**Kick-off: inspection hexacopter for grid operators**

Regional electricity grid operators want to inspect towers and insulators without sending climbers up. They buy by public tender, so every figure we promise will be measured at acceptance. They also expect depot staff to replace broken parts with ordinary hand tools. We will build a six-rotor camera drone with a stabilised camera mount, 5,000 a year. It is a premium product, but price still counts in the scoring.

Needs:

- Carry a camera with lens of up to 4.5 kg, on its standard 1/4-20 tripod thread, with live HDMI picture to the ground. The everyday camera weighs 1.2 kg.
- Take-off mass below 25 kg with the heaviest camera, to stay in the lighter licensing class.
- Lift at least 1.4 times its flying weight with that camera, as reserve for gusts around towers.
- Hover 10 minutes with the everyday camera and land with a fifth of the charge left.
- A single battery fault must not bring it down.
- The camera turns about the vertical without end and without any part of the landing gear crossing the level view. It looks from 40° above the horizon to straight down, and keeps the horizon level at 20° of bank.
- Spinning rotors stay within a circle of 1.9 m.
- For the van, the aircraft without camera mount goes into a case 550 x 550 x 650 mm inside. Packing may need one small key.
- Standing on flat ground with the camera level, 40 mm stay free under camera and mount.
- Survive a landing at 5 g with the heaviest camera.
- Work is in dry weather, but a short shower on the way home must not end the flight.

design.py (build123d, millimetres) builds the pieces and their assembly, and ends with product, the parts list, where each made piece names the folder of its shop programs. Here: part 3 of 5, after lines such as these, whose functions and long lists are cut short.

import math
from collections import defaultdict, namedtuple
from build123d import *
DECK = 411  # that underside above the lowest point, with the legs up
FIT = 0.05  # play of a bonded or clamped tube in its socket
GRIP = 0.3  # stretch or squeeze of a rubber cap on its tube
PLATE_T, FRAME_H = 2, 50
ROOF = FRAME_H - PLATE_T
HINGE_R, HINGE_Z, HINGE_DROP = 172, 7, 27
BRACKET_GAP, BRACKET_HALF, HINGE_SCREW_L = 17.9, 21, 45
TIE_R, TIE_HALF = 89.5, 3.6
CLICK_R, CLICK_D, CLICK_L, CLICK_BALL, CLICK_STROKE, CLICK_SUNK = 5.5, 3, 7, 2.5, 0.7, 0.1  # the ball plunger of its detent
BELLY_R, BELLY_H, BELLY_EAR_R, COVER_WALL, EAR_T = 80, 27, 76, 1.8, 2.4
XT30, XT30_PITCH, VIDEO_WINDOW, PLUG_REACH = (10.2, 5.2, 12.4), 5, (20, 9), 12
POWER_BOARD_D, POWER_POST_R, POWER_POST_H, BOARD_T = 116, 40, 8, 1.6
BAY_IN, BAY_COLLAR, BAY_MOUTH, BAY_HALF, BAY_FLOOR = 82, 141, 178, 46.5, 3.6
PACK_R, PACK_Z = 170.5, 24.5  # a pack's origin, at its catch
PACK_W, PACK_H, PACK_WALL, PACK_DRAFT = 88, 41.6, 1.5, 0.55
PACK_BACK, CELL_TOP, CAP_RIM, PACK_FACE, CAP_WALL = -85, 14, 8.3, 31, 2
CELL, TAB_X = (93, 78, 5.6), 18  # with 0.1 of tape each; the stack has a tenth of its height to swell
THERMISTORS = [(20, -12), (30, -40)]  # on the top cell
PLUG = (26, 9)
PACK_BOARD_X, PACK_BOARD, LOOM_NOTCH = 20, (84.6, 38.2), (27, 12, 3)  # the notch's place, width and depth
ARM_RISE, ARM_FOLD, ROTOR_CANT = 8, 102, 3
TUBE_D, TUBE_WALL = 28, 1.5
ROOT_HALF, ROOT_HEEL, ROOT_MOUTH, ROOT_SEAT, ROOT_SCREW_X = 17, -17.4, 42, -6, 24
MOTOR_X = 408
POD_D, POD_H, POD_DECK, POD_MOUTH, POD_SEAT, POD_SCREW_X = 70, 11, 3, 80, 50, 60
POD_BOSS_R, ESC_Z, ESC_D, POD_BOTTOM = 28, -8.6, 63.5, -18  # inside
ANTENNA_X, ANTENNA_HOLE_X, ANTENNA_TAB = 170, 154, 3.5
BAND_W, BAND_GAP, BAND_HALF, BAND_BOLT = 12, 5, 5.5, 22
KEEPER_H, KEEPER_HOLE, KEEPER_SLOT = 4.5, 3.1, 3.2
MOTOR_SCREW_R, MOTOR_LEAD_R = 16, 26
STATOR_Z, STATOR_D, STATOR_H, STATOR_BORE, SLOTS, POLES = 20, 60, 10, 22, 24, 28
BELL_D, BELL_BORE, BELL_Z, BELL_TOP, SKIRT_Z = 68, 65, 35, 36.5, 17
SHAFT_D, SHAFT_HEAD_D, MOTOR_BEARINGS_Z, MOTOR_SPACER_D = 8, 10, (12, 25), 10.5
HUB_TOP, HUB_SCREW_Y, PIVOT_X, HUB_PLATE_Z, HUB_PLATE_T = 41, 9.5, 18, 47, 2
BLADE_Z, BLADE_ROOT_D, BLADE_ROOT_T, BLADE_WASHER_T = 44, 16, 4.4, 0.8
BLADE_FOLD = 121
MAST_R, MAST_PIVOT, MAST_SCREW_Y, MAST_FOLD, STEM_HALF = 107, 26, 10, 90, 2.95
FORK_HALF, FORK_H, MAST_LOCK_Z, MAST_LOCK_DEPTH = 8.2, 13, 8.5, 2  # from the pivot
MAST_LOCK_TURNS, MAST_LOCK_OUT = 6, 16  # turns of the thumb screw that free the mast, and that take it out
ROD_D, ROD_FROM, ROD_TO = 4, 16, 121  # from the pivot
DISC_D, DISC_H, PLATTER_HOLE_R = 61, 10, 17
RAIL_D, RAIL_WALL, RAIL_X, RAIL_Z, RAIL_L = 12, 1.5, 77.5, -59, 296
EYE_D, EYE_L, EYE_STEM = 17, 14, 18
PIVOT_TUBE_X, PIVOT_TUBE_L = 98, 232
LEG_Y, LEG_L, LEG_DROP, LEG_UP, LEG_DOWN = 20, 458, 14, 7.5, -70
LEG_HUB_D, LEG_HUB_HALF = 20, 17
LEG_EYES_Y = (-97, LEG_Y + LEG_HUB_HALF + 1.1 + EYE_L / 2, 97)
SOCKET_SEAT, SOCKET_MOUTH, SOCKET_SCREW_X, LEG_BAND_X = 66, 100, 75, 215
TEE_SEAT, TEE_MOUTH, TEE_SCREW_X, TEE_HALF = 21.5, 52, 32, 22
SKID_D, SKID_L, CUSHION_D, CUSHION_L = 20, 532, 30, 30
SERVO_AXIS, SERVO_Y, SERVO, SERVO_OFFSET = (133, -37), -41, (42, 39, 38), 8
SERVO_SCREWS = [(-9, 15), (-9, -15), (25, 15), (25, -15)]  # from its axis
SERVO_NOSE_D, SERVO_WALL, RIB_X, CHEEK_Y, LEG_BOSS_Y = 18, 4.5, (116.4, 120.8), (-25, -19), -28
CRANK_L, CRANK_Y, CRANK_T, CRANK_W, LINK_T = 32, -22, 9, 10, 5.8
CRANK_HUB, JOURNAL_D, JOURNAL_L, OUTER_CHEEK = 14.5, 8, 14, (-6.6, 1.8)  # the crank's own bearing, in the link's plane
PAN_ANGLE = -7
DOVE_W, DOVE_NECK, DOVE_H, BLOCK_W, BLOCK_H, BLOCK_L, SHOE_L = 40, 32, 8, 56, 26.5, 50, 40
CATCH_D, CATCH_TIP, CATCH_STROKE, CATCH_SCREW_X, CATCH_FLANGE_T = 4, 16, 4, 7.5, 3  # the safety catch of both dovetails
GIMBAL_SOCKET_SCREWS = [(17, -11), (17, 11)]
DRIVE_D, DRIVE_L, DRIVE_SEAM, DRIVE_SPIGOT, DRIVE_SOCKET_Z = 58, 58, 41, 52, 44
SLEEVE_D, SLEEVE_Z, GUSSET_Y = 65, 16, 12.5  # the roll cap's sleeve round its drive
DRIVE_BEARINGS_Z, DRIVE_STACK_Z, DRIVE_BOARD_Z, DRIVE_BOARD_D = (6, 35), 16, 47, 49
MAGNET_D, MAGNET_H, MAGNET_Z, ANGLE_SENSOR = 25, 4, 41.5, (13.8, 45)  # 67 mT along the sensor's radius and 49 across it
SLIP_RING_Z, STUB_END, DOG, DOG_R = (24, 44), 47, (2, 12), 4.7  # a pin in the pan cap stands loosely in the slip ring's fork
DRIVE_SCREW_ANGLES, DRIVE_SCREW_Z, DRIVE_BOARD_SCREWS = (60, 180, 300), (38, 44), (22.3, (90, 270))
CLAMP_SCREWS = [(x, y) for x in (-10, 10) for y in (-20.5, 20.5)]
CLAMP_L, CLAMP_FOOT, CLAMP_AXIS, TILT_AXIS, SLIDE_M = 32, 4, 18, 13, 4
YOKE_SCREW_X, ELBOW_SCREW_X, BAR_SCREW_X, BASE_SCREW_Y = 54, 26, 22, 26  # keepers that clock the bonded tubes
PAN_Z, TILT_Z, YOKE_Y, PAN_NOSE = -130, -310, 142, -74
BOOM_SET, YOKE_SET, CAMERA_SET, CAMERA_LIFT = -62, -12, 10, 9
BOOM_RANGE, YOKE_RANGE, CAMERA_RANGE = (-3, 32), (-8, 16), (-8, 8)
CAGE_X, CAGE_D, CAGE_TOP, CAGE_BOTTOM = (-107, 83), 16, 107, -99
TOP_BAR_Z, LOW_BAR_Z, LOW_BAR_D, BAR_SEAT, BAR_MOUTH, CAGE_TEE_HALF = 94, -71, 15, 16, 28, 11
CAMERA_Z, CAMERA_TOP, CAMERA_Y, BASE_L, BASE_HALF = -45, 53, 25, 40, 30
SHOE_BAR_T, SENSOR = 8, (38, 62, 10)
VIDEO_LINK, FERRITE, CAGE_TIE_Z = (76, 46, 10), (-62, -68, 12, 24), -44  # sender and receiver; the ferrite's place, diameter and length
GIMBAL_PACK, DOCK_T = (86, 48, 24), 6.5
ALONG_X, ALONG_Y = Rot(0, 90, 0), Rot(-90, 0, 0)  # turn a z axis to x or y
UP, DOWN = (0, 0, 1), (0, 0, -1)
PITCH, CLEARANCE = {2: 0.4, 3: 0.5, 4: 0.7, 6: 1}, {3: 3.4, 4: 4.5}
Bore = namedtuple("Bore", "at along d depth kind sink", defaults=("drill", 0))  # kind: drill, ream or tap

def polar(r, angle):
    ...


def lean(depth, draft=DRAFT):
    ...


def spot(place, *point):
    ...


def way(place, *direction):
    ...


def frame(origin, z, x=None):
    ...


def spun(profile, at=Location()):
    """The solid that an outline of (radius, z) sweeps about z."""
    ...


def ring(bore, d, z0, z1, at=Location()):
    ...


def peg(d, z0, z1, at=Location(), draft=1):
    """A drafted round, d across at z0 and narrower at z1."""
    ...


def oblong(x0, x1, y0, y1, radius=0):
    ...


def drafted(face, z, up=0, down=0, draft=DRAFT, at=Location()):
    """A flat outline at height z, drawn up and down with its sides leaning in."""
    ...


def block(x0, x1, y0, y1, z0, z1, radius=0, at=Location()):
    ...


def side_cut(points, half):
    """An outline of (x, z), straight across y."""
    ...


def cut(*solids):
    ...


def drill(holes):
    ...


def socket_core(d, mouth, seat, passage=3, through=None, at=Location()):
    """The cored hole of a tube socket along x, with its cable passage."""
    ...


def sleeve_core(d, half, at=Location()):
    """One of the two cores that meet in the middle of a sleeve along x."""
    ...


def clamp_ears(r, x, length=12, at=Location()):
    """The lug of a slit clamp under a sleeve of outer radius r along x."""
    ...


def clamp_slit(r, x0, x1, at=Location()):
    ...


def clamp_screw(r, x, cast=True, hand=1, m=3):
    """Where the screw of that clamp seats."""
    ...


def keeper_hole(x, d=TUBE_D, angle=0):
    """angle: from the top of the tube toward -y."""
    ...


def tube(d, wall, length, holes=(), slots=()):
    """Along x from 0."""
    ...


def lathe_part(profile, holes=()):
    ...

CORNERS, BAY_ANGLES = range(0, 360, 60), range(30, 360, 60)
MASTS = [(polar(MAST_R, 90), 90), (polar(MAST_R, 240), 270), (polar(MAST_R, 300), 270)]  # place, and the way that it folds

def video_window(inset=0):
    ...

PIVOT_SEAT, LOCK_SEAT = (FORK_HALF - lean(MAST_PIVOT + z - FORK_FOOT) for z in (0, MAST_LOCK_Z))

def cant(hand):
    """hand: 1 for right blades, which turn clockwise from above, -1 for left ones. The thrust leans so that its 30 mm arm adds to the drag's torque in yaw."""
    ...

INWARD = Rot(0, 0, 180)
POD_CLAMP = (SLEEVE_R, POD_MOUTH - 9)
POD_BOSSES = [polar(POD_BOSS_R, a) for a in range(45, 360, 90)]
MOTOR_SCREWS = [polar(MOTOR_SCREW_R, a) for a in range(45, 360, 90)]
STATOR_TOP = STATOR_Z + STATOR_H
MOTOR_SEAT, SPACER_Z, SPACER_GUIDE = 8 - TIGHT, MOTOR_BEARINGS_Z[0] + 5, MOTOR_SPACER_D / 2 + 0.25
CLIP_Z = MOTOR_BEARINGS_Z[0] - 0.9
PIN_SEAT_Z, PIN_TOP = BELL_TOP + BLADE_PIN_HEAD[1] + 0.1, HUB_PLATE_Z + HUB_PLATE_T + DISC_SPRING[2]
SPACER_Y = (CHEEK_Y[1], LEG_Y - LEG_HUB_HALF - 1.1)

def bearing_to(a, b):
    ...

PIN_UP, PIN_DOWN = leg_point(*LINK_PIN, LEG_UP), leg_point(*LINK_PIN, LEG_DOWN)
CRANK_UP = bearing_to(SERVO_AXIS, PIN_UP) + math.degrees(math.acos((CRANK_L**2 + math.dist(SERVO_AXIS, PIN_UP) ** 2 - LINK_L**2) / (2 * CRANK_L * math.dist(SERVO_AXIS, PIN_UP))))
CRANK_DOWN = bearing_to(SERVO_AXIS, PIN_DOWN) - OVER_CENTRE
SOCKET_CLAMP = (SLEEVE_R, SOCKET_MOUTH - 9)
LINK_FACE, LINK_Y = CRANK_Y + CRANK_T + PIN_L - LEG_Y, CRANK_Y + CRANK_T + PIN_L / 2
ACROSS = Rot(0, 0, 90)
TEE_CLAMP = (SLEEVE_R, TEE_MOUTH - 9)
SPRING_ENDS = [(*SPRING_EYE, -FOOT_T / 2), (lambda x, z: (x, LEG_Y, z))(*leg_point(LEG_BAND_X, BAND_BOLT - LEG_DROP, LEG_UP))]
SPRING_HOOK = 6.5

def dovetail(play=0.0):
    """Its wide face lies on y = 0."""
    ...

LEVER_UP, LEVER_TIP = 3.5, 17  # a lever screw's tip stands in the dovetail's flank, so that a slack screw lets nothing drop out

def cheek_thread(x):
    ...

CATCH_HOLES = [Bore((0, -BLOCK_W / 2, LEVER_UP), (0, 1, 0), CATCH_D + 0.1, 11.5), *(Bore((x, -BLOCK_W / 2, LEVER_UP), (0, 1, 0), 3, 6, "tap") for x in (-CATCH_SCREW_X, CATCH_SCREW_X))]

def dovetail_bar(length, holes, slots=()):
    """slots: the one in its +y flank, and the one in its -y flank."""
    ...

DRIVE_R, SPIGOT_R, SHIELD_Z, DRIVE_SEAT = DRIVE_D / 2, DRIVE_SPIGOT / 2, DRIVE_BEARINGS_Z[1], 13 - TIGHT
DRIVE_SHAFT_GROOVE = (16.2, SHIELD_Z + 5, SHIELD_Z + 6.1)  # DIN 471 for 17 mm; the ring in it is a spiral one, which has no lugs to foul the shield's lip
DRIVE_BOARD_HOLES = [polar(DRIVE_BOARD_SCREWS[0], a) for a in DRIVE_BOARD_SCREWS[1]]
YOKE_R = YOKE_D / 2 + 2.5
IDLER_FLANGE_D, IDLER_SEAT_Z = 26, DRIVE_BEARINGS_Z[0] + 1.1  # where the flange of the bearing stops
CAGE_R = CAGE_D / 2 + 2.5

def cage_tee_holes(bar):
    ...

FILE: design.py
def cage_tee(bar, holes):
    """Clamped on a cage tube along y; its bar comes from +x."""
    with BuildPart() as tee:
        add([ring(0, 2 * CAGE_R, -CAGE_TEE_HALF, CAGE_TEE_HALF, ALONG_Y), ring(0, bar + 4, 5, BAR_MOUTH, ALONG_X), clamp_ears(CAGE_R, 0, at=ACROSS)])
        if bar == LOW_BAR_D:  # the camera stands on this one
            add(peg(8, 0, bar / 2 + KEEPER_H, Pos(BAR_SCREW_X, 0), 3))
        cut(socket_core(bar, BAR_MOUTH, BAR_SEAT), sleeve_core(CAGE_D, CAGE_TEE_HALF, ACROSS), sleeve_core(CAGE_D, CAGE_TEE_HALF, ACROSS * INWARD))
        cut(clamp_slit(CAGE_R, -CAGE_TEE_HALF - 2, CAGE_TEE_HALF + 2, ACROSS))
        drill(holes)
    return tee.part


def make_upper_tee():
    return cage_tee(RAIL_D, cage_tee_holes(RAIL_D))


def make_lower_tee():
    return cage_tee(LOW_BAR_D, cage_tee_holes(LOW_BAR_D))


BAR_L = CAGE_X[1] - CAGE_X[0] - 2 * BAR_SEAT
LOW_BAR_HOLES = [keeper_hole(x, LOW_BAR_D, -90) for x in (BAR_SCREW_X - BAR_SEAT, BAR_L - BAR_SCREW_X + BAR_SEAT, BASE_SCREW_Y - CAGE_X[0] - BAR_SEAT)]


def make_cage_tube():
    return tube(CAGE_D, 1.5, CAGE_TOP - CAGE_BOTTOM)


def make_top_bar():
    return tube(RAIL_D, RAIL_WALL, BAR_L)


def make_low_bar():
    return tube(LOW_BAR_D, 1.5, BAR_L, LOW_BAR_HOLES)


def make_cage_plug():
    """In a cage tube that ends at z = 0."""
    r = CAGE_D / 2
    return lathe_part([(0, 2), (r - 0.8, 2), (r, 1.2), (r, 0), (r - 1.5 + GRIP / 2, 0), (r - 1.5 + GRIP / 2, -6), (r - 2, -7), (r - 3.4, -7), (r - 3.6, 0), (0, 0)])


GROOVE_Z = CAMERA_LIFT + CAMERA_Z - DOVE_H
BASE_BAR_Z = LOW_BAR_Z - GROOVE_Z
SENSOR_Z = BASE_BAR_Z - 22
BASE_LEVER_X = 16  # so far ahead that the lever clears the camera all round, wherever that is slid
BASE_HOLES = [Bore((0, BASE_HALF, BASE_BAR_Z), (0, -1, 0), LOW_BAR_D + FIT, 2 * BASE_HALF + 1), cheek_thread(BASE_LEVER_X), *CATCH_HOLES,
              Bore((-BASE_L / 2, BASE_SCREW_Y, BASE_BAR_Z), (1, 0, 0), 3.4, 5), Bore((5 - BASE_L / 2, BASE_SCREW_Y, BASE_BAR_Z), (1, 0, 0), 3, 9, "tap")]


def base_section():
    with BuildSketch() as section:
        add([oblong(-BLOCK_W / 2, BLOCK_W / 2, -10, DOVE_H - 1.5, 1.5), oblong(-BASE_HALF, BASE_HALF, BASE_BAR_Z - 11, -1, 2), oblong(-35, 35, SENSOR_Z - 2, BASE_BAR_Z - 9, 2)])
        add([dovetail(0.15), oblong(3.5 - BASE_HALF, BASE_HALF - 3.5, BASE_BAR_Z - 9, -3.5, 2), oblong(-33, 33, SENSOR_Z, BASE_BAR_Z - 11, 1)], mode=Mode.SUBTRACT)
        add(oblong(BASE_SCREW_Y - 3.5, BASE_HALF - 1, BASE_BAR_Z - 3.5, BASE_BAR_Z + 3.5, 1))  # a rib for the keeper
    return section.sketch


def make_camera_base():
    """From the floor of its groove, which runs along x; the inertial sensor lies in the lower box."""
    with BuildPart() as base:
        extrude(Plane.YZ * base_section(), amount=BASE_L / 2, both=True)
        drill(BASE_HOLES)
    return base.part


CAMERA_PLATE_L, TRIPOD_HEAD, TRIPOD_Y = 90, 14.2, CAMERA_SET + CAMERA_Y
PLATE_STOP_X = BASE_L / 2 - CAMERA_RANGE[0] + 3  # the head of a screw under the plate's nose meets the base
CAMERA_PLATE_HOLES = [*(Bore((16 * k - TRIPOD_Y, 0, 0), UP, 6.6, DOVE_H + 1, "drill", TRIPOD_HEAD + 1) for k in range(4)),  # for the 1/4-20 tripod screw
                      Bore((PLATE_STOP_X, 0, 0), UP, 3, DOVE_H - 1.5, "tap")]
CAMERA_PLATE_SLOTS = [(*(BASE_LEVER_X + end for end in CAMERA_RANGE), KEEPER_SLOT, DOVE_W / 2 - LEVER_TIP),
                      (CAMERA_RANGE[0] - 0.5, CAMERA_RANGE[1] + 0.5, CATCH_D + 0.3, DOVE_W / 2 - CATCH_TIP + 0.3)]


def make_camera_plate():
    return dovetail_bar(CAMERA_PLATE_L, CAMERA_PLATE_HOLES, CAMERA_PLATE_SLOTS)


SHOE_BAR_HOLES = [Bore((0, 0, SHOE_BAR_T), DOWN, 3.4, SHOE_BAR_T + 1), Bore((TRIPOD_Y, 0, SHOE_BAR_T), DOWN, 4, SHOE_BAR_T + 1.5, "tap")]


def make_shoe_bar():
    """Reaches from the top bar over the camera's accessory shoe."""
    with BuildPart() as bar:
        add(block(-6, TRIPOD_Y + 7, -6, 6, 0, SHOE_BAR_T))
        drill(SHOE_BAR_HOLES)
    return bar.part


# ---------------------------------------------------------------- bought parts
def socket_screw(m, length, head, key):
    """The head's outline from its seat upward, on a plain shank."""
    top = head[-1][1]
    with BuildPart() as screw:
        add(spun([(0, -length), (0.38 * m, -length), (m / 2, 0.12 * m - length), (m / 2, head[0][1] if head[0][1] < 0 else 0), *head[head[0][1] < 0:], (0, top)]))
        with BuildSketch(Plane.XY.offset(top)):
            RegularPolygon(key / 2, 6, major_radius=False)
        extrude(amount=-key * 0.55, mode=Mode.SUBTRACT)
    return screw.part


def cap_screw(m, length):
    r, key = {2: (1.9, 1.5), 3: (2.75, 2.5), 4: (3.5, 3)}[m]
    return socket_screw(m, length, [(r, 0), (r, 0.9 * m), (0.91 * r, m)], key)


def button_screw(length, m=3):
    return socket_screw(m, length, [(r * m / 3, z * m / 3) for r, z in ((2.85, 0), (2.85, 0.3), (2.3, 1.05), (1.3, 1.65))], {3: 2, 4: 2.5}[m])


def countersunk_screw(m, length, head):
    return socket_screw(m, length, [(m / 2, (m - head) / 2), (head / 2, 0)], m * 0.65)


def tapping_screw(d, length):
    with BuildPart() as screw:
        add(spun([(0, -length), (0.1 * d, -length), (d / 2, 0.8 * d - length), (d / 2, 0), (0.95 * d, 0), (0.95 * d, 0.48 * d), (0.62 * d, 0.83 * d), (0, 0.83 * d)]))
        cut(*(block(-0.45 * d, 0.45 * d, -0.1 * d, 0.1 * d, 0.4 * d, d, at=Rot(0, 0, a)) for a in (0, 90)))
    return screw.part


def shoulder_screw(d, length, m, thread):
    """The shoulder stands on z = 0."""
    r, top = {5: (4.5, length + 4), 8: (6.5, length + 5.5)}[d]
    with BuildPart() as screw:
        add(spun([(0, -thread), (0.38 * m, -thread), (m / 2, 0.4 - thread), (m / 2, 0), (d / 2, 0), (d / 2, length), (r, length), (r, top - 0.3), (r - 0.3, top), (0, top)]))
        with BuildSketch(Plane.XY.offset(top)):
            RegularPolygon(d / 4, 6, major_radius=False)
        extrude(amount=-1.8, mode=Mode.SUBTRACT)
    return screw.part


def thumb_screw(m, length):
    """DIN 464, with its high collar."""
    collar, disc = {3: (5, 2.5), 4: (6, 3.5)}[m]
    with BuildPart() as screw:
        add(spun([(0, -length), (0.38 * m, -length), (m / 2, 0.4 - length), (m / 2, 0), (m, 0), (m, collar), (0, collar)]))
        with BuildSketch(Plane.XY.offset(collar)):
            Circle(2 * m)
            with PolarLocations(2 * m + 0.2, 16):
                Circle(0.6, mode=Mode.SUBTRACT)
        extrude(amount=disc)
    return screw.part


def lever_screw(m, length, collar, reach):
    """Its handle lifts to be set at any angle; a key in its hub drives it in."""
    r, top = m + 1, collar + 7
    with BuildPart() as lever:
        add(spun([(0, -length), (0.38 * m, -length), (m / 2, 0.12 * m - length), (m / 2, 0), (r - 0.8, 0), (r - 0.8, collar + 0.01), (r, collar + 1), (r, top - 1), (r - 0.8, top), (0, top)]))
        add(side_cut([(2, top - 4.5), (reach - 1, top - 2), (reach, top - 0.5), (reach - 1, top + 1), (2, top - 0.5)], 0.7 * r))
        with BuildSketch(Plane.XY.offset(top + 1)):
            RegularPolygon(0.4 * m, 6, major_radius=False)
        extrude(amount=-3, mode=Mode.SUBTRACT)
    return lever.part


def plunger_body():
    """Its mouth, at z = 0, is rolled over the ball; the spring is inside."""
    r, ball = CLICK_D / 2 + 0.01, CLICK_BALL / 2 + 0.03
    return spun([(0, -CLICK_L), (r, -CLICK_L), (r, 0), (ball - 0.15, 0), (ball, -0.3), (ball, -CLICK_BALL), (0, -CLICK_BALL)])


def plunger_ball():
    with BuildPart() as ball:
        with Locations((0, 0, CLICK_STROKE - CLICK_BALL / 2)):
            Sphere(CLICK_BALL / 2)
    return ball.part


def catch_body():
    """Its flange lies on z = 0; the spring is in its barrel."""
    with BuildPart() as body:
        add([block(-CATCH_SCREW_X - 3.5, CATCH_SCREW_X + 3.5, -3.5, 3.5, 0, CATCH_FLANGE_T, 3), ring(0, 7.4, 0, 10)])
        cut(ring(0, CATCH_D + 0.1, -1, 11), ring(0, CATCH_D + 1.7, 2, 3 + CATCH_STROKE), *(ring(0, 3.2, -1, 4, Pos(x, 0)) for x in (-CATCH_SCREW_X, CATCH_SCREW_X)))
    return body.part


def catch_pin():
    """Bevelled toward +x, from where a dovetail comes in; its square back holds that until the knob is pulled."""
    tip, r = CATCH_TIP - BLOCK_W / 2, CATCH_D / 2
    with BuildPart() as pin:
        add([ring(0, CATCH_D, tip, 11), ring(0, CATCH_D + 1.5, 2, 3), spun([(0, 10.2), (3, 10.2), (4, 12.5), (4, 14), (0, 14)])])
        cut(side_cut([(0.5 - r, tip), (r + 0.5, tip), (r + 0.5, tip + CATCH_D)], r + 1))
    return pin.part


def lock_nut(m):
    flats, high = {3: (5.5, 2.4), 4: (7, 3.2)}[m]
    with BuildPart() as nut:
        with BuildSketch():
            RegularPolygon(flats / 2, 6, major_radius=False)
        extrude(amount=high)
        add(spun([(0, high), (0.47 * flats, high), (0.4 * flats, m + 1), (0, m + 1)]))
        cut(ring(0, m, 0, m + 1))
    return nut.part


def plain_ring(bore, d, height):
    return lathe_part([(bore / 2, 0), (d / 2, 0), (d / 2, height), (bore / 2, height)])


def disc_spring(bore, d, height, thick=0.35):
    low, high = -0.02, height + 0.02
    return lathe_part([(bore / 2, high - thick), (d / 2 - 0.7, low), (d / 2, low), (d / 2, low + thick), (bore / 2 + 0.7, high), (bore / 2, high)])


def dowel(d, length):
    return lathe_part([(0, 0), (0.42 * d, 0), (d / 2, 0.15 * d), (d / 2, length - 0.15 * d), (0.42 * d, length), (0, length)])


def broaching_nut():
    return lathe_part([(1.5, -1.5), (2.14, -1.5), (2.14, 0), (2.8, 0), (2.8, 1.5), (1.5, 1.5)])


def lead_bush():
    """Its collar lies under z = 0, its barb over the deck."""
    return lathe_part([(3.6, -0.8), (4.7, -0.8), (4.7, 0), (3.95, 0), (3.95, POD_DECK + 0.1), (4.35, POD_DECK + 0.1), (3.7, 6), (3.2, 6), (3.2, -0.4)])


def cable_tie():
    """Through two holes of the lower plate, and round the loom under it."""
    with BuildPart() as tie:
        with BuildSketch(Plane.YZ):
            add(oblong(-TIE_HALF - 0.5, TIE_HALF + 0.5, -POWER_POST_H - 1, PLATE_T + 1, 1.5))
            add(oblong(0.5 - TIE_HALF, TIE_HALF - 0.5, -POWER_POST_H, PLATE_T, 0.5), mode=Mode.SUBTRACT)
        extrude(amount=1.25, both=True)
        add(block(-2.2, 2.2, -2, 2, PLATE_T, PLATE_T + 3.5, 0.5))
    return tie.part


def flanged_bush(bore, d, length, flange):
    """The flange stands on z = 0, the sleeve points down; it is sold a little over its seat."""
    return lathe_part([(bore / 2 + 0.03, 1 - length), (d / 2 + 0.03, 1 - length), (d / 2 + 0.03, 0), (flange / 2, 0), (flange / 2, 1), (bore / 2 + 0.03, 1)])


def bearing_ring(bore, d, outer, flange=0):
    split, lip = bore + (d - bore) * 0.325, IDLER_SEAT_Z - DRIVE_BEARINGS_Z[0]
    if flange:
        return lathe_part([(split / 2 + 0.03, 0), (flange / 2, 0), (flange / 2, lip), (d / 2, lip), (d / 2, 5), (split / 2 + 0.03, 5)])
    return plain_ring(split + 0.06, d, 5) if outer else plain_ring(bore, split, 5)


def circlip(groove, d, thick):
    with BuildPart() as clip:
        add(ring(groove, d, 0, thick))
        cut(block(0, d, -0.8, 0.8, -1, 2))
    return clip.part

def hex_standoff():
    with BuildPart() as post:
        with BuildSketch():
            RegularPolygon(2.75, 6, major_radius=False)
            Circle(1.5, mode=Mode.SUBTRACT)
        extrude(amount=POWER_POST_H)
    return post.part


def buffer_end():
    return lathe_part([(0, -10), (1.6, -10), (2, -9.6), (2, 0), (5, 0), (5, 1), (0, 1)])


def buffer_rubber():
    return lathe_part([(0, 1), (5, 1), (4.5, 5), (5, 9), (0, 9)])


def slip_ring_body():
    low, high = SLIP_RING_Z
    return lathe_part([(0, low), (6.22, low), (6.22, high), (2.55, high), (2.55, high - 6), (0, high - 6)])


def slip_ring_stub():
    """Its leads leave from its end. The fork has 0.3 of play each side of the pin, so the capsule's bearings carry nothing, and the cap lifts off."""
    with BuildPart() as stub:
        add([ring(0, 5, SLIP_RING_Z[1] - 5.9, STUB_END), block(-DOG_R - 2, 0, -2.4, 2.4, STUB_END - 1.5, STUB_END - 0.5)])
        cut(block(-DOG_R - 3, 1.4 - DOG_R, -DOG[0] / 2 - 0.3, DOG[0] / 2 + 0.3, STUB_END - 2, STUB_END))
    return stub.part


def stator_stack():
    with BuildPart() as stack:
        with BuildSketch(Plane.XY.offset(STATOR_Z)):
            Circle(STATOR_D / 2)
            Circle(STATOR_BORE / 2, mode=Mode.SUBTRACT)
            with PolarLocations(0, SLOTS, 180 / SLOTS):
                Polygon((19, -1.2), (28.8, -2.5), (29, -0.8), (31, -0.8), (31, 0.8), (29, 0.8), (28.8, 2.5), (19, 1.2), align=None, mode=Mode.SUBTRACT)
        extrude(amount=STATOR_H)
    return stack.part


def stator_coils():
    coil = block(19.6, 28, -2.4, 2.4, STATOR_Z - 2.6, STATOR_TOP + 2.6).cut(block(19, 29, -1.32, 1.32, STATOR_Z, STATOR_TOP)).solid()
    return Part([coil.moved(Rot(0, 0, 360 * k / SLOTS)) for k in range(SLOTS)])


def magnet_set():
    with BuildPart() as magnets:
        add(ring(STATOR_D + 0.8, BELL_BORE - 0.04, STATOR_Z - 0.5, STATOR_TOP + 0.5))
        cut(*(block(29, 32.2, -0.6, 0.6, 0, 40, at=Rot(0, 0, 360 * (k + 0.5) / POLES)) for k in range(POLES)))
    return magnets.part


def torque_stack():
    with BuildPart() as stack:
        add(ring(35, 50, 0, 14))
        cut(*(block(16, 18.7, -0.6, 0.6, 0, 14, at=Rot(0, 0, 20 * k + 10)) for k in range(18)))
    return stack.part


def torque_windings():
    with BuildPart() as windings:
        add([spun([(18.8, z), (23.4, z), (23.4, z + 2.8 * s), (22.2, z + 4 * s), (20, z + 4 * s), (18.8, z + 2.8 * s)]) for z, s in ((0, -1), (14, 1))])
    return windings.part


def torque_rotor():
    with BuildPart() as rotor:
        add(ring(26, 33.8, -2, 16))
        cut(*(block(14.8, 18, -0.25, 0.25, -2, 16, at=Rot(0, 0, 18 * k + 9)) for k in range(20)))
    return rotor.part


def module(x, y, z, radius=3, holes=()):
    """A cased electronic unit that stands on z = 0."""
    with BuildPart() as case:
        with BuildSketch():
            RectangleRounded(x, y, radius)
        extrude(amount=z)
        chamfer(case.edges().group_by(Axis.Z)[-1], min(1.5, z / 5))
        cut(*(ring(0, 3, 0, 6, Pos(*p)) for p in holes))
    return case.part


def receiver():
    r = DISC_D / 2
    return lathe_part([(0, 0), (r - 2, 0), (r, 2), (r, 5.5), (r - 3, 8.3), (r - 12, DISC_H), (0, DISC_H)])


def pouch_cell():
    with BuildPart() as cell:
        add(block(-CELL[1] / 2, CELL[1] / 2, 0, CELL[2], 0, CELL[0], 2))
        add([block(x - 7, x + 7, CELL[2] / 2 - 0.15, CELL[2] / 2 + 0.15, CELL[0], CELL[0] + 3) for x in (-TAB_X, TAB_X)])
    return cell.part


BLADE_CONTACTS = {-10: 3, -6: 3, -2: 2, 2: 2, 6: 3, 10: 3}  # place and half height: two for minus, two for data, two for plus


def pack_plug():
    """A funnel leads each blade in from 1.2 aside."""
    with BuildPart() as plug:
        add([block(-PLUG[0] / 2 + 0.05, PLUG[0] / 2 - 0.05, 0.05 - PLUG[1] / 2, PLUG[1] / 2 - 0.05, 0, 1.6, 1), block(-15, 15, -6.5, 6.5, 1.6, 5.5, 1)])
        for x, half in BLADE_CONTACTS.items():
            cut(block(x - 0.5, x + 0.5, -half - 0.1, half + 0.1, 0, 4.8), drafted(oblong(x - 1.7, x + 1.7, -half - 1.3, half + 1.3), 0, up=1.5, draft=38))
    return plug.part


def bay_socket():
    """It slides down the slot in a bay's end wall, and the upper plate keeps it there."""
    x0, x1, z0 = BAY_IN - 0.05, BAY_IN + 1.95 + lean(ROOF - PACK_Z + 7), PACK_Z - 7
    with BuildPart() as socket:
        add([block(x0 - 7, x0, -13.5, 13.5, z0, PACK_Z + 8, 1), block(x0, x1, -11, 11, z0, ROOF), block(x1, PACK_R + PACK_BACK - 0.5, -13.5, 13.5, z0, ROOF)])
        add([block(x1, PACK_R + PACK_BACK + 4.5, y - 0.5, y + 0.5, PACK_Z - half, PACK_Z + half) for y, half in BLADE_CONTACTS.items()])
    return socket.part


def board_socket(wide, deep, high):
    """Stands on a board at z = 0; its plug goes 5 deep."""
    with BuildPart() as socket:
        add(block(-wide / 2, wide / 2, -deep / 2, deep / 2, 0, high, 0.8))
        cut(block(0.8 - wide / 2, wide / 2 - 0.8, 0.8 - deep / 2, deep / 2 - 0.8, high - 5, high, 0.5))
    return socket.part


def angled_plug(wide, deep, high, reach):
    """In such a socket; its head lies under the belly, and its lead leaves that toward -x."""
    under = BELLY_H - POWER_POST_H - BOARD_T + 0.5
    with BuildPart() as plug:
        add([block(0.78 - wide / 2, wide / 2 - 0.78, 0.78 - deep / 2, deep / 2 - 0.78, high - 5, high, 0.5), block(-wide / 2, wide / 2, -deep / 2, deep / 2, high, under, 0.8)])
        add(block(-reach, wide / 2, -deep / 2, deep / 2, under, under + 5, 1.5))
    return plug.part


def video_socket():
    """HDMI type A. Its flange lies under the bottom cover's sunk centre, at z = 0."""
    w = VIDEO_WINDOW[0] / 2
    with BuildPart() as socket:
        extrude(video_window(0.05), amount=12)
        extrude(video_window(-1.5), amount=-1)
        add([side_cut([(side * (w - 0.1), 1.85), (side * (w + 0.5), 1.85), (side * (w - 0.1), 5)], 2.5) for side in (1, -1)])
        cut(block(-7, 7, -2.275, 2.275, -1, 8))
    return socket.part


def video_plug():
    """In that socket; its lead leaves toward -x."""
    with BuildPart() as plug:
        add([block(-7.02, 7.02, -2.29, 2.29, -1, 7.5), block(-PLUG_REACH, 10, -5.5, 5.5, -7.5, -1, 2)])
    return plug.part


def ferrite():
    d, length = FERRITE[2:]
    return lathe_part([(2, 0), (d / 2 - 2, 0), (d / 2, 2), (d / 2, length - 2), (d / 2 - 2, length), (2, length)])


def cage_tie():
    """Round an upright of the cage, and the lead that lies along it."""
    def loop(more):
        with BuildSketch() as hull:
            with BuildLine():
                CenterArc((0, 0), CAGE_D / 2 + more, 143, 254)
                CenterArc((0, CAGE_D / 2 + 2), 2 + more, 37, 106)
                for side in (1, -1):
                    x, y = polar(1, 90 - 53 * side)
                    Line((x * (CAGE_D / 2 + more), y * (CAGE_D / 2 + more)), (x * (2 + more), CAGE_D / 2 + 2 + y * (2 + more)))
            make_face()
        return hull.sketch

    with BuildPart() as tie:
        extrude(loop(1) - loop(0), amount=1.25, both=True)
        add(block(-2, 2, -CAGE_D / 2 - 3.5, -CAGE_D / 2 - 0.2, -2.2, 2.2, 0.5))
    return tie.part


def gimbal_socket():
    """In the hollow of the dovetail block, with its mouth at the end where the gimbal comes in."""
    end = BLOCK_L / 2
    with BuildPart() as socket:
        add(block(end - 16, end, -14.5, 14.5, -13, -3, 1))
        cut(block(end - 9, end, -7, 7, -11.8, -5), block(end - 6, end - 3, -2.2, 2.2, -13, -11), *(ring(0, 3, -9, -3, Pos(*p)) for p in GIMBAL_SOCKET_SCREWS))
    return socket.part


def gimbal_plug():
    """Thumb and finger squeeze its grip to free the latch."""
    end = BLOCK_L / 2
    with BuildPart() as plug:
        add([block(end - 8.9, end, -6.95, 6.95, -11.75, -5.05), block(end, end + 16, -9, 9, -13, -4, 2)])
        add(side_cut([(end - 5.8, -11.7), (end - 3.1, -12.3), (end - 3.1, -11.7)], 2))
    return plug.part


DOCK_END, DOCK_RAIL = GIMBAL_PACK[0] / 2, GIMBAL_PACK[1] / 2 - 2


def battery_dock():
    """The pack slides down its rails along x onto the contacts in its sill, and the tongue at the top snaps up behind it."""
    half = GIMBAL_PACK[1] / 2
    with BuildPart() as dock:
        add([block(-20, DOCK_END, -half, half, 0, DOCK_T), block(DOCK_END, DOCK_END + 3, -half, half, 0, DOCK_T + 12)])
        for side in (1, -1):
            add([block(-20, DOCK_END, side * DOCK_RAIL, side * half, DOCK_T, DOCK_T + 4), block(-20, DOCK_END, side * (DOCK_RAIL - 2), side * half, DOCK_T + 2.5, DOCK_T + 4)])
        add([block(-DOCK_END - 16, -20, -8, 8, DOCK_T - 2, DOCK_T), side_cut([(-DOCK_END - 0.1, DOCK_T), (-DOCK_END - 0.1, DOCK_T + 0.8), (-DOCK_END - 4, DOCK_T)], 8)])
        cut(*(ring(0, 3, 0, 6, Pos(*p)) for p in CLAMP_SCREWS))
    return dock.part


def gimbal_pack():
    long, wide, high = GIMBAL_PACK
    with BuildPart() as pack:
        add(module(long, wide, high - 4.2, 4).moved(Pos(0, 0, DOCK_T + 4.2)))
        add([block(-DOCK_END, DOCK_END, 2.15 - DOCK_RAIL, DOCK_RAIL - 2.15, DOCK_T, DOCK_T + 4.2), block(-DOCK_END, DOCK_END, 0.15 - DOCK_RAIL, DOCK_RAIL - 0.15, DOCK_T, DOCK_T + 2.35)])
        cut(*(sunk_screw(Pos(x * (long / 2 - 6), y * (wide / 2 - 6), DOCK_T + high)) for x in (1, -1) for y in (1, -1)))
    return pack.part


def sunk_screw(at):
    """What is open round the head of a screw that closes a bought case, whose face is at z = 0."""
    return ring(0, 4.6, -1.6, 0).cut(ring(1.5, 3.8, -1.6, -0.3)).solid().moved(at)


def status_lamp():
    with BuildPart() as lamp:
        add(module(25, 25, 6))
        cut(block(-7, 7, -7, 7, 5.4, 6, 1.5))  # its window
        cut(block(-3.8, 3.8, 9.5, 12.5, 1.8, 4.2))  # and its micro-USB port
    return lamp.part


def blade_antenna():
    with BuildPart() as antenna:
        add([block(-5.5, 5.5, -ANTENNA_TAB / 2, ANTENNA_TAB / 2, -BAND_BOLT - 6, -17.5), block(-9, 9, -2.7, 2.7, -86, -BAND_BOLT - 6, 2)])
        add(side_cut([(6, -BAND_BOLT - 6), (18, -BAND_BOLT - 6), (12, -34), (9.8, -41), (9, -50), (6, -50)], 2.7))  # the blend at its foot
        cut(ring(0, 3.2, -5, 5, Pos(0, 0, -BAND_BOLT) * ALONG_Y))
    return antenna.part


def servo_case():
    """The output's axis is z; the face that mounts lies on z = 0."""
    (w, long, h), nose = SERVO, CRANK_Y - SERVO_Y - 3
    with BuildPart() as case:
        add([block(SERVO_OFFSET - w / 2, SERVO_OFFSET + w / 2, -h / 2, h / 2, -long, 0, 3), ring(0, SERVO_NOSE_D, 0, nose)])
        for z in range(-29, -9, 3):  # cooling fins round the motor
            cut(block(-20, 40, -25, 25, z, z + 1.5).cut(block(SERVO_OFFSET + 2 - w / 2, SERVO_OFFSET + w / 2 - 2, 2 - h / 2, h / 2 - 2, z, z + 1.5, 2)).solid())
        cut(block(-20, 40, -25, 25, 3 - long, 3.4 - long).cut(block(SERVO_OFFSET + 0.4 - w / 2, SERVO_OFFSET + w / 2 - 0.4, 0.4 - h / 2, h / 2 - 0.4, -long, 0, 2.6)).solid())  # seam of the back cover
        cut(*(sunk_screw(Pos(*p, -long) * Rot(180, 0, 0)) for p in SERVO_SCREWS))
        cut(ring(0, 10.1, 5, nose), *(ring(0, 3, -7, 0, Pos(*p)) for p in SERVO_SCREWS))
    return case.part


def servo_output():
    seat = CRANK_Y - SERVO_Y
    with BuildPart() as shaft:
        add([ring(0, 10, 5.1, seat), ring(0, 8, seat, seat + CRANK_T - 0.2).intersect(block(-5, 5, -3, 3, 0, 40)).solid()])
    return shaft.part


def camera_body():
    """About the lens's axis, looking toward -y."""
    with BuildPart() as body:
        add(block(-76, 55, 2, 46, CAMERA_Z, 30, 8))
        fillet(body.edges().group_by(Axis.Z)[-1], 5)
        add(drafted(oblong(-77, -48, -22, 30, 12), CAMERA_Z, up=72, draft=1))  # grip
        add(drafted(oblong(-25, 25, 0, 50, 4), 26, up=CAMERA_TOP - 28, draft=20))  # finder
        add([block(-10, 10, CAMERA_Y - 9, CAMERA_Y + 9, CAMERA_TOP - 3, CAMERA_TOP), ring(0, 62, -2, 4, ALONG_Y)])
        add([ring(0, d, 25, z, Pos(x, y)) for x, y, d, z in ((-40, 26, 20, 37), (-63, 32, 16, 35), (-62, -6, 11, 31), (40, 24, 18, 35))])  # dials and release
        cut(ring(0, 6.35, CAMERA_Z, CAMERA_Z + 7, Pos(0, CAMERA_Y)), block(-38, 42, 45, 47, -38, 18))  # 1/4-20 tripod thread; screen
    return body.part


def camera_lens():
    return lathe_part([(0, 0), (31, 0), (33, 8), (38, 14), (38, 24), (39.5, 25), (39.5, 50), (38, 51), (38, 58), (40, 59), (40, 78), (39, 79), (42, 86), (42, 100), (39, 100), (37, 90), (0, 90)])


def front_glass():
    with BuildPart() as glass:
        with BuildSketch(Plane.XZ):
            with BuildLine():
                Polyline((0, 96), (0, 90), (33, 90))
                RadiusArc((33, 90), (0, 96), -94)
            make_face()
        revolve(axis=Axis.Z)
    return glass.part


# ---------------------------------------------------------------- where each copy sits, and how it gets there
PLACES, BODIES = defaultdict(list), defaultdict(list, frame=[])
JOINS, JOINTS, STOPS, LOOPS, DRIVES, SPRINGS, FOLLOWERS, BENDS = [], [], [], [], [], [], [], []
AIR, FLIP = Pos(0, 0, DECK), Rot(180, 0, 0)
X, Y, BACK_X, BACK_Y = (1, 0, 0), (0, 1, 0), (-1, 0, 0), (0, -1, 0)


class Steps(list):
    """The order in which a group goes together. `out` is the way that a piece comes from, in its own axes."""

    def __init__(self, body="frame"):
        self.body = body

    def copy(self, piece, place, body=None):
        PLACES[piece].append(place)
        BODIES[body or self.body].append(name := f"{piece}-{len(PLACES[piece])}")
        return name

    def put(self, piece, place, out=UP, travel=40, body=None, join=None):
        name = self.copy(piece, place, body)
        self.append({"put": [name], "from": way(place, *out), "travel": travel})
        if join:
            JOINS.append([name, *join])
        return name

    def several(self, piece, places, out=UP, travel=20, body=None, join=None):
        """Copies that all come from one side."""
        names = [self.copy(piece, place, body) for place in places]
        self.append({"put": names, "from": way(places[0], *out), "travel": travel})
        JOINS.extend([name, *join] for name in names if join)
        return names

    def unit(self, parts, place, out=UP, travel=40):
        """The parts of one bought unit, each with its body."""
        names = [self.copy(piece, place, body) for piece, body in parts]
        self.append({"put": names, "from": way(place, *out), "travel": travel})
        return names

    def group(self, name, steps, direction, travel, **more):
        self.extend([{"group": name, "steps": steps}, {"put": [f"@{name}"], "from": direction, "travel": travel, **more}])

    def bearing(self, size, place, out, housing, shaft_body, housing_body, travel=40, join="press"):
        inner, outer = self.unit([(f"Bearing {size} inner", shaft_body), (f"Bearing {size} outer", housing_body)], place, out, travel)
        JOINS.append([outer, housing, join])
        return inner


def hinge(name, on, moves, place, axis=UP, **more):
    JOINTS.append({"name": name, "type": "hinge", "on": on, "moves": moves, "at": spot(place, 0, 0, 0), "axis": way(place, *axis), **more})


def at_points(place, points, z, down=False):
    return [place * Pos(*p, z) * (FLIP if down else Location()) for p in points]


CORNER = [AIR * Rot(0, 0, a) for a in CORNERS]
BAY = [AIR * Rot(0, 0, a) for a in BAY_ANGLES]
ARM = [c * Pos(HINGE_R, 0, HINGE_Z) * Rot(0, -ARM_RISE, 0) * Pos(0, 0, HINGE_DROP) for c in CORNER]
POD = [arm * Pos(MOTOR_X, 0, 0) * Rot(cant((-1) ** k), 0, 0) for k, arm in enumerate(ARM)]
PROPELLER_ANGLES = (-25, -79, -139, -19, -79, -139)  # each propeller's angle from its arm
ROTOR = [pod * Rot(0, 0, a) for pod, a in zip(POD, PROPELLER_ANGLES)]
PACK = [bay * frame((PACK_R, 0, PACK_Z), X, Y) for bay in BAY]
MAST = [AIR * Pos(*p, FRAME_H) * Rot(0, 0, a) for p, a in MASTS]
PAN = AIR * Rot(0, 0, PAN_ANGLE)
CROSSING = PAN * Pos(0, BOOM_SET, TILT_Z)  # of the roll and tilt axes
CAGE = CROSSING * Pos(YOKE_SET, 0, 0)
CAMERA = CAGE * Pos(0, CAMERA_SET, CAMERA_LIFT)
SIDES = {"right": 1, "left": -1}
ANTENNA_Y = -BAND_HALF - ANTENNA_TAB / 2
LEG_STROKE = round(CRANK_UP - CRANK_DOWN, 1)


def bolt_band(steps, band, held, place, tab=0):
    steps.put("Screw M3x20" if tab else "Screw M3x16", place * frame((0, BAND_HALF, -BAND_BOLT), Y))
    steps.put("Lock nut M3", place * frame((0, -BAND_HALF - tab, -BAND_BOLT), BACK_Y), travel=15)
    JOINS.append([band, held, "clamp"])


def fit_keeper(steps, place, x, d=TUBE_D, body=None):
    steps.put("Button screw M3x6", place * Pos(x, 0, d / 2 + KEEPER_H), body=body)


def build_motor(k):
    pod, rotor, arm, spins = POD[k], ROTOR[k], f"arm {k + 1}", f"rotor {k + 1}"
    lower, upper = (pod * Pos(0, 0, z) for z in MOTOR_BEARINGS_Z)
    bell, motor = Steps(spins), Steps(arm)
    base = motor.put("Motor base", pod)
    top = bell.put("Motor bell", rotor)
    shaft = bell.put("Motor shaft", rotor, join=(top, "press"))
    # The upper bearing is pressed onto the shaft first; its outer ring later slides into the base, with anaerobic retaining compound.
    JOINS.append([bell.bearing(688, upper, DOWN, base, spins, arm, 25, "glue"), shaft, "press"])
    skirt = bell.put("Rotor ring", rotor, DOWN, join=(top, "glue"))
    magnets = bell.put("Magnet set", rotor, DOWN, join=(skirt, "glue"))
    JOINS.append([motor.bearing(688, lower, DOWN, base, spins, arm, 15), shaft, "press"])
    motor.put("Motor spacer", rotor * Pos(0, 0, SPACER_Z), travel=15, body=spins)
    stack, _ = motor.unit([("Stator stack", arm), ("Stator coils", arm)], pod)
    JOINS.append([stack, base, "glue"])
    motor.group(f"bell {k + 1}", bell, way(pod, *UP), 40)
    motor.put("Circlip 8", rotor * Pos(0, 0, CLIP_Z + 0.1), DOWN, 10, spins, (shaft, "snap"))
    hinge(spins, arm, spins, pod * Pos(0, 0, STATOR_Z), UP if k % 2 else DOWN)
    DRIVES.append({"joint": spins, "by": [stack, magnets], "rated": 0.9, "peak": 1.8, "speed": 30000, "brake": False})
    return motor


def build_arm(k):
    arm, pod, body = ARM[k], POD[k], f"arm {k + 1}"
    head = Steps(body)
    mount = head.put("Red motor mount" if k in (1, 2) else "Motor mount", pod)
    head.put("Loom bush", pod * frame((-35, 0, 0), BACK_X), travel=50, join=(mount, "press"))
    head.group(f"motor {k + 1}", build_motor(k), way(pod, *UP), 30)
    head.several("Screw M3x8", at_points(pod, MOTOR_SCREWS, POD_H - POD_DECK, True), travel=35)
    head.put("Lead bush", pod * Pos(0, MOTOR_LEAD_R, POD_H - POD_DECK), DOWN, 25, join=(mount, "snap"))
    head.put("Pod lens", pod, DOWN, 15, join=(mount, "glue"))
    head.put("Speed controller", pod * Pos(0, 0, ESC_Z), DOWN, 25)
    head.put("Red pod cover" if k in (1, 2) else "Pod cover", pod, DOWN, 25)
    head.several("Screw M3x10", at_points(pod, POD_BOSSES, ESC_Z - 3.4, True))
    steps = Steps(body)
    root = steps.put("Arm root", arm)
    for side in (1, -1):
        steps.put("Hinge bush", arm * frame((0, side * (BRACKET_GAP - 1.13), -HINGE_DROP), (0, side, 0)), travel=10, join=(root, "press"))
    boom = steps.put("Left arm tube" if k % 2 else "Right arm tube", arm * Pos(ROOT_SEAT, 0, 0), X, 60, join=(root, "glue"))
    fit_keeper(steps, arm, ROOT_SCREW_X)
    if k in (0, 3):
        place = arm * Pos(ANTENNA_X, 0, 0) * Rot(0, 0, CORNERS[k])  # both antennas hang on the tail's side
        band = steps.put("Tube band", place, BACK_X if k else X, 210)
        steps.put("Antenna", place * Pos(0, ANTENNA_Y, 0), DOWN, 20)
        bolt_band(steps, band, boom, place, ANTENNA_TAB)
    steps.group(f"pod {k + 1}", head, way(arm, *X), 45)
    fit_keeper(steps, pod, -POD_SCREW_X)
    steps.put("Screw M3x12", pod * INWARD * clamp_screw(*POD_CLAMP))
    JOINS.append([mount, boom, "clamp"])
    return steps, root


def fit_propeller(order, k):
    rotor, spins = ROTOR[k], f"rotor {k + 1}"
    pivots = [rotor * Rot(0, 0, a) * Pos(PIVOT_X, 0, 0) for a in (0, 180)]
    hub = Steps(spins)
    hub.several("Blade pin", pivots, DOWN, join=(hub.put("Propeller hub", rotor), "press"))
    order.group(f"hub {k + 1}", hub, way(rotor, *UP), 15)
    heads = order.several("Screw M3x10", at_points(rotor, [(0, -HUB_SCREW_Y), (0, HUB_SCREW_Y)], HUB_TOP), body=spins)
    order.several("Thrust washer", [p * Pos(0, 0, HUB_TOP) for p in pivots], body=spins)
    names = [f"blade {k + 1}{letter}" for letter in "ab"]
    blades = [order.put("Left blade" if k % 2 else "Right blade", p * Pos(0, 0, BLADE_Z), travel=30, body=name) for p, name in zip(pivots, names)]
    washers = order.several("Thrust washer", [p * Pos(0, 0, HUB_PLATE_Z - BLADE_WASHER_T) for p in pivots], body=spins)
    order.put("Hub plate", rotor * Pos(0, 0, HUB_PLATE_Z), travel=10, body=spins)
    order.several("Disc spring", [p * Pos(0, 0, HUB_PLATE_Z + HUB_PLATE_T) for p in pivots], body=spins)
    order.several("Button screw M4x6", [p * Pos(0, 0, PIN_TOP) for p in pivots], body=spins)
    for pivot, name, blade, washer, (right, left) in zip(pivots, names, blades, washers, (heads, heads[::-1])):
        hinge(name, spins, name, pivot * Pos(0, 0, BLADE_Z), range=[-BLADE_FOLD, BLADE_FOLD], holds_by=[washer, blade])
        STOPS.extend([{"joint": name, "at": -BLADE_FOLD, "between": [blade, right]}, {"joint": name, "at": BLADE_FOLD, "between": [blade, left]}])


def build_pack(k):
    place = PACK[k]
    front = Steps()
    cap = front.put("Battery cap", place)
    front.put("Battery keypad", place, DOWN, 30)
    pack = Steps()
    under = case = pack.put("Battery case", place)
    pack.put("Battery plug", place * Pos(0, 0, PACK_BACK), UP, 105, join=(case, "glue"))
    floor = place * Pos(0, PACK_WALL - PACK_H / 2 + 0.01, CELL_TOP - 1) * Rot(PACK_DRAFT, 0, 0)
    for n in range(6):
        under = pack.put("Cell", floor * Pos(0, n * CELL[2], 1 - CELL[0]), UP, 115, join=(under, "glue"))
    pack.several("Cell thermistor", [floor * Pos(x, 6 * CELL[2], z) for x, z in THERMISTORS], UP, 65, join=(under, "glue"))
    # The board is threaded onto the long leads, which are soldered and clipped from above; then the balance plug goes in, and the pack is tested open.
    pack.put("Battery board", place * Pos(0, 0, PACK_BOARD_X), UP, 30)
    pack.group(f"battery front {k + 1}", front, way(place, *UP), 30)
    JOINS.append([cap, case, "weld"])
    return pack, case


def fit_mast(steps, k, base):
    pivot, body = MAST[k] * Pos(0, 0, MAST_PIVOT), f"mast {k + 1}"
    mast = Steps(body)
    stem = mast.put("Mast stem", pivot)
    rod = mast.put("Mast rod", pivot * Pos(0, 0, ROD_FROM), join=(stem, "glue"))
    platter = mast.put("Mast platter", pivot * Pos(0, 0, ROD_TO + 2), join=(rod, "glue"))
    mast.put("Satellite receiver", pivot * Pos(0, 0, ROD_TO + 2), join=(platter, "glue"))  # foam tape
    steps.group(body, mast, UP, 20)
    steps.put("Screw M3x16", pivot * frame((0, -PIVOT_SEAT, 0), BACK_Y), travel=18)
    lock, free = f"mast lock {k + 1}", 360 * MAST_LOCK_TURNS
    seat = pivot * frame((0, STEM_HALF - MAST_LOCK_DEPTH - 0.28 + 10, MAST_LOCK_Z), Y)  # its tip is in the hole's point
    screw = steps.put("Thumb screw M3x10", seat, travel=16, body=lock)
    JOINTS.append({"name": lock, "type": "screw", "on": "frame", "moves": lock, "at": spot(seat, 0, 0, 0), "axis": way(seat, *UP), "pitch": PITCH[3], "range": [0, 360 * MAST_LOCK_OUT], "comes_out": True})
    STOPS.append({"joint": lock, "at": 0, "between": [screw, stem]})
    hinge(body, "frame", body, pivot, Y, range=[0, MAST_FOLD], after={lock: free}, holds_by=[screw, stem])
    STOPS.extend({"joint": body, "at": a, "between": [stem, base]} for a in (0, MAST_FOLD))


def eye_at(x, y, z):
    """Stem up, lug outward."""
    side = math.copysign(1, x)
    return AIR * frame((x, y, z), (-side, 0, 0), (0, side, 0))


EYE_SCREW = clamp_screw(EYE_D / 2, 0, False)


def fit_leg(order, name, side, bracket, eyes):
    leg_at = AIR * Pos(side * PIVOT_TUBE_X, LEG_Y, -EYE_STEM) * Rot(0, 0, 90 - 90 * side) * Rot(0, -LEG_UP, 0)
    axis_at = leg_at * Pos(0, 0, -LEG_DROP)
    leg, strut_body, crank_body, link_body = f"{name} leg", f"{name} strut", f"{name} crank", f"{name} link"
    across = (0, side, 0)  # about this, a positive turn lowers the leg

    def point(x, z, y, facing=1, angle=0):
        c, s = polar(1, angle)
        return AIR * frame((side * x, y, z), (0, facing, 0), (side * c, 0, s))

    order.several("Screw M3x12", [eye_at(side * PIVOT_TUBE_X, y, -EYE_STEM) * EYE_SCREW for y in LEG_EYES_Y], travel=70)  # slack until the pivot tube is in
    servo_at = point(*SERVO_AXIS, SERVO_Y)
    output_at = point(*SERVO_AXIS, SERVO_Y, 1, CRANK_UP)
    arm, crank_at = Steps(crank_body), point(*SERVO_AXIS, CRANK_Y, 1, CRANK_UP)
    crank = arm.put("Leg crank", crank_at)
    arm.put("Crank bush", crank_at * Pos(0, 0, CRANK_HUB), travel=10, join=(crank, "press"))
    order.group(crank_body, arm, DOWN, 70)
    order.put("Dowel 8x14", point(*SERVO_AXIS, CRANK_Y + CRANK_T + 0.4), travel=16, join=(bracket, "press"))
    servo = [order.copy("Servo case", servo_at), order.copy("Servo output", output_at, crank_body)]
    order.append({"put": servo, "path": [[0, -34, 0], [0, 0, -60]]})
    for pair, way_in in ((SERVO_SCREWS[:2], 55), (SERVO_SCREWS[2:], 12)):
        order.several("Button screw M3x10", [point(SERVO_AXIS[0] + x, SERVO_AXIS[1] + z, SERVO_Y + SERVO_WALL - lean(-SERVO_AXIS[1] - z)) for x, z in pair], travel=way_in)
    crank_pin = tuple(a + b for a, b in zip(SERVO_AXIS, polar(CRANK_L, CRANK_UP)))
    order.put("Leg link", point(*crank_pin, LINK_Y, 1, bearing_to(crank_pin, PIN_UP)), travel=8, body=link_body)
    order.put("Link screw", point(*crank_pin, CRANK_Y + CRANK_T), travel=16, body=crank_body)

    hub = Steps(leg)
    socket = hub.put(f"{name.capitalize()} leg socket", leg_at)
    for facing in (1, -1):
        hub.put("Leg bush", leg_at * frame((0, facing * LEG_HUB_HALF, 0), (0, facing, 0)), travel=15, join=(socket, "press"))
    fit_keeper(hub, axis_at, SOCKET_SCREW_X)
    order.group(f"{name} socket", hub, DOWN, 70)
    order.put("Leg spacer", AIR * frame((side * PIVOT_TUBE_X, SPACER_Y[0], -EYE_STEM), UP, Y), DOWN, 60)
    axle_at = AIR * frame((side * PIVOT_TUBE_X, -PIVOT_TUBE_L / 2, -EYE_STEM), UP, Y)
    axle = order.put("Pivot tube", axle_at, X, 260)
    JOINS.extend([eye, axle, "clamp"] for eye in eyes)
    for end in (1, -1):
        order.put("Rail cap", AIR * frame((side * PIVOT_TUBE_X, end * PIVOT_TUBE_L / 2, -EYE_STEM), (0, end, 0)), travel=12, join=(axle, "press"))
    order.put("Link screw", point(*PIN_UP, LEG_Y + LINK_FACE, -1), travel=16, body=leg)

    tee_at, band_at = axis_at * Pos(LEG_L, 0, 0) * INWARD, axis_at * Pos(LEG_BAND_X, 0, 0) * FLIP
    foot = Steps(strut_body)
    tee = foot.put("Skid tee", tee_at)
    skid = foot.put("Skid", tee_at * ACROSS * Pos(-SKID_L / 2, 0, 0), X, 300, join=(tee, "glue"))
    fit_keeper(foot, tee_at, 0, SKID_D)
    for end in (1, -1):
        foot.put("Skid cushion", tee_at * frame((0, end * SKID_L / 2, 0), (0, end, 0)), join=(skid, "press"))
    strut = foot.put("Strut", axis_at * Pos(SOCKET_SEAT, 0, 0), BACK_X, join=(tee, "clamp"))
    fit_keeper(foot, tee_at, TEE_SCREW_X)
    foot.put("Screw M3x12", tee_at * clamp_screw(*TEE_CLAMP))
    bolt_band(foot, foot.put("Tube band", band_at, BACK_X, 170), strut, band_at)
    order.group(strut_body, foot, way(leg_at, *X), 45)
    order.put("Screw M3x12", axis_at * Rot(90 * side, 0, 0) * clamp_screw(*SOCKET_CLAMP, hand=-side), body=leg)
    anchor, hook = (spot(AIR, side * x, y, z) for x, y, z in SPRING_ENDS)
    spring = order.copy("Leg spring", frame(anchor, Vector(hook) - Vector(anchor)) * Pos(0, 0, SPRING_HOOK))
    order.append({"put": [spring], "from": Y, "travel": 40})
    SPRINGS.append({"copy": spring, "from": ["frame", anchor], "to": [strut_body, hook]})

    hinge(crank_body, "frame", crank_body, AIR * Pos(side * SERVO_AXIS[0], CRANK_Y, SERVO_AXIS[1]), across, range=[0, LEG_STROKE], lifted=True)
    hinge(link_body, crank_body, link_body, AIR * Pos(side * crank_pin[0], LINK_Y, crank_pin[1]), across)
    hinge(leg, "frame", leg, AIR * Pos(side * PIVOT_TUBE_X, LEG_Y, -EYE_STEM), across)
    LOOPS.append({"between": [link_body, leg], "at": spot(AIR, side * PIN_UP[0], LINK_Y, PIN_UP[1]), "axis": across})
    STOPS.append({"joint": crank_body, "at": LEG_STROKE, "between": [crank, bracket]})
    DRIVES.append({"joint": crank_body, "by": servo, "rated": 3, "peak": 5, "speed": 45, "brake": False})
    JOINTS.append({"name": strut_body, "type": "slide", "on": leg, "moves": strut_body, "at": spot(axis_at, SOCKET_MOUTH - 15, 0, 0), "axis": way(leg_at, *X),
                   "range": [0, 450], "comes_out": True, "holds_by": [socket, strut]})
    STOPS.append({"joint": strut_body, "at": 0, "between": [strut, socket]})


def build_drive(name, fixed, turning, on, speed, limits=None):
    """A gimbal drive, and the name of its cap."""
    steps = Steps(on)
    housing = steps.put("Drive housing", fixed)
    inner = [steps.bearing(6803, fixed * Pos(0, 0, DRIVE_BEARINGS_Z[0]), UP, housing, name, on)]
    stack, _ = steps.unit([("Torque motor stack", on), ("Torque motor windings", on)], fixed * Pos(0, 0, DRIVE_STACK_Z))
    shaft = steps.put("Drive shaft", turning, DOWN, 50, name)
    rotor = Steps(name)
    hub = rotor.put("Rotor hub", turning, join=(shaft, "glue"))
    magnets = rotor.put("Torque motor rotor", turning * Pos(0, 0, DRIVE_STACK_Z), DOWN, join=(hub, "glue"))
    steps.group(f"{name} rotor", rotor, way(fixed, *UP), 45)
    shield = Steps(on)
    inner.append(shield.bearing(6803, fixed * Pos(0, 0, SHIELD_Z), DOWN, shield.put("End shield", fixed), name, on, 10))
    steps.group(f"{name} shield", shield, way(fixed, *UP), 20)
    if name != "roll":
        screw_round(steps, fixed, DRIVE_SCREW_Z[0])
    steps.put("Circlip 17", turning * Pos(0, 0, DRIVE_SHAFT_GROOVE[1]), UP, 12, name, (shaft, "snap"))
    steps.put("Encoder magnet", turning * Pos(0, 0, MAGNET_Z), UP, 12, name, (shaft, "glue"))
    if name == "pan":
        sleeve, _ = steps.unit([("Slip ring body", name), ("Slip ring stub", on)], fixed)
        JOINS.append([sleeve, shaft, "glue"])
    steps.put("Drive board", fixed * Pos(0, 0, DRIVE_BOARD_Z), travel=20)
    steps.several("Screw M2x6", at_points(fixed, DRIVE_BOARD_HOLES, DRIVE_BOARD_Z + BOARD_T))
    cap = steps.put({"pan": "Pan cap", "roll": "Roll cap", "tilt": "Socket cap"}[name], fixed, travel=45)
    if name == "pan":
        steps.put("Dowel 2x12", fixed * Pos(-DOG_R, 0, DRIVE_L - 0.7 - DOG[1]), travel=15, join=(cap, "press"))
    if name == "roll":  # these go through sleeve and housing into the shield
        screw_round(steps, fixed, DRIVE_SCREW_Z[0], SLEEVE_D / 2, 12)
    else:
        screw_round(steps, fixed, DRIVE_SCREW_Z[1])
    JOINS.extend([[stack, housing, "glue"], *([ring_, shaft, "press"] for ring_ in inner)])
    hinge(name, on, name, fixed * Pos(0, 0, DRIVE_STACK_Z), **({"range": limits} if limits else {}))
    DRIVES.append({"joint": name, "by": [stack, magnets], "rated": 0.42, "peak": 0.62, "speed": speed, "brake": False})
    return steps, cap


def screw_round(steps, place, z, r=DRIVE_R, length=8):
    for a in DRIVE_SCREW_ANGLES:
        steps.put(f"Button screw M3x{length}", place * frame((*polar(r, a), z), (*polar(1, a), 0)), travel=length + 2)


def close_clamp(steps, clamp, held, place, r, body, cast=False, lever=0):
    """lever: the handle's angle, or None for a plain screw."""
    seat = place * clamp_screw(r, 0, cast)
    steps.put(*(("Screw M3x12", seat) if lever is None else ("Lever screw", seat * Rot(0, 0, lever))), travel=14, body=body)
    JOINS.append([clamp, held, "clamp"])


def slide_joint(name, on, moves, place, axis, travel, holds_by, stop):
    JOINTS.append({"name": name, "type": "slide", "on": on, "moves": moves, "at": spot(place, 0, 0, 0), "axis": way(place, *axis), "range": travel, "holds_by": holds_by})
    STOPS.extend({"joint": name, "at": end, "between": stop} for end in travel)


SLIDE_SCREW = clamp_screw(YOKE_R, 0, False, m=SLIDE_M)

def hang_on_drive(steps, name, drive, face, moves, held, travel, out, way_in):
    """The slide clamp under a drive's flange; the tube in it slides to balance that axis."""
    place = face * Pos(0, 0, -CLAMP_AXIS)
    clamp = steps.put("Slide clamp", place, out, way_in, name)
    key = steps.put("Key bush", face, travel=12, body=name, join=(clamp, "press"))
    steps.group(f"{name} drive", drive, way(face, *UP), 10)
    steps.several("Screw M3x8", at_points(face, CLAMP_SCREWS, -CLAMP_FOOT, True), travel=40, body=name)
    steps.put("Long lever screw", place * SLIDE_SCREW, travel=18, body=name)  # 50 N on it grip the tube with 16 N m
    slide_joint(f"{name} balance", name, moves, place, X, travel, [clamp, held], [held, key])


def hang_module(steps, piece, face, held, way_in):
    """A cased unit on a slide clamp; its leads go through the clamp's foot into the tube."""
    place = face * Pos(0, 0, -CLAMP_AXIS)
    clamp = steps.put("Slide clamp", place, BACK_X, way_in)
    steps.put("Screw M4x16", place * SLIDE_SCREW, travel=18)
    JOINS.append([clamp, held, "clamp"])
    steps.put("Cable bush", face * Pos(0, 0, -5), travel=8, join=(clamp, "press"))
    name = steps.put(piece, face, travel=15)
    steps.several("Screw M3x8", at_points(face, CLAMP_SCREWS, -CLAMP_FOOT, True), travel=40)
    return name


def fit_catch(steps, name, groove, on):
    """Gives the move that draws its pin out of the groove."""
    place = groove * frame((0, -BLOCK_W / 2, LEVER_UP), BACK_Y, X)
    barrel, pin = steps.unit([("Catch body", on), ("Catch pin", name)], place, travel=15)
    steps.several("Button screw M3x8", at_points(place, [(-CATCH_SCREW_X, 0), (CATCH_SCREW_X, 0)], CATCH_FLANGE_T), body=on)
    slide_joint(name, on, name, place, UP, [0, CATCH_STROKE], [barrel, pin], [pin, barrel])
    return {pin: [CATCH_STROKE * v for v in way(place, *UP)]}
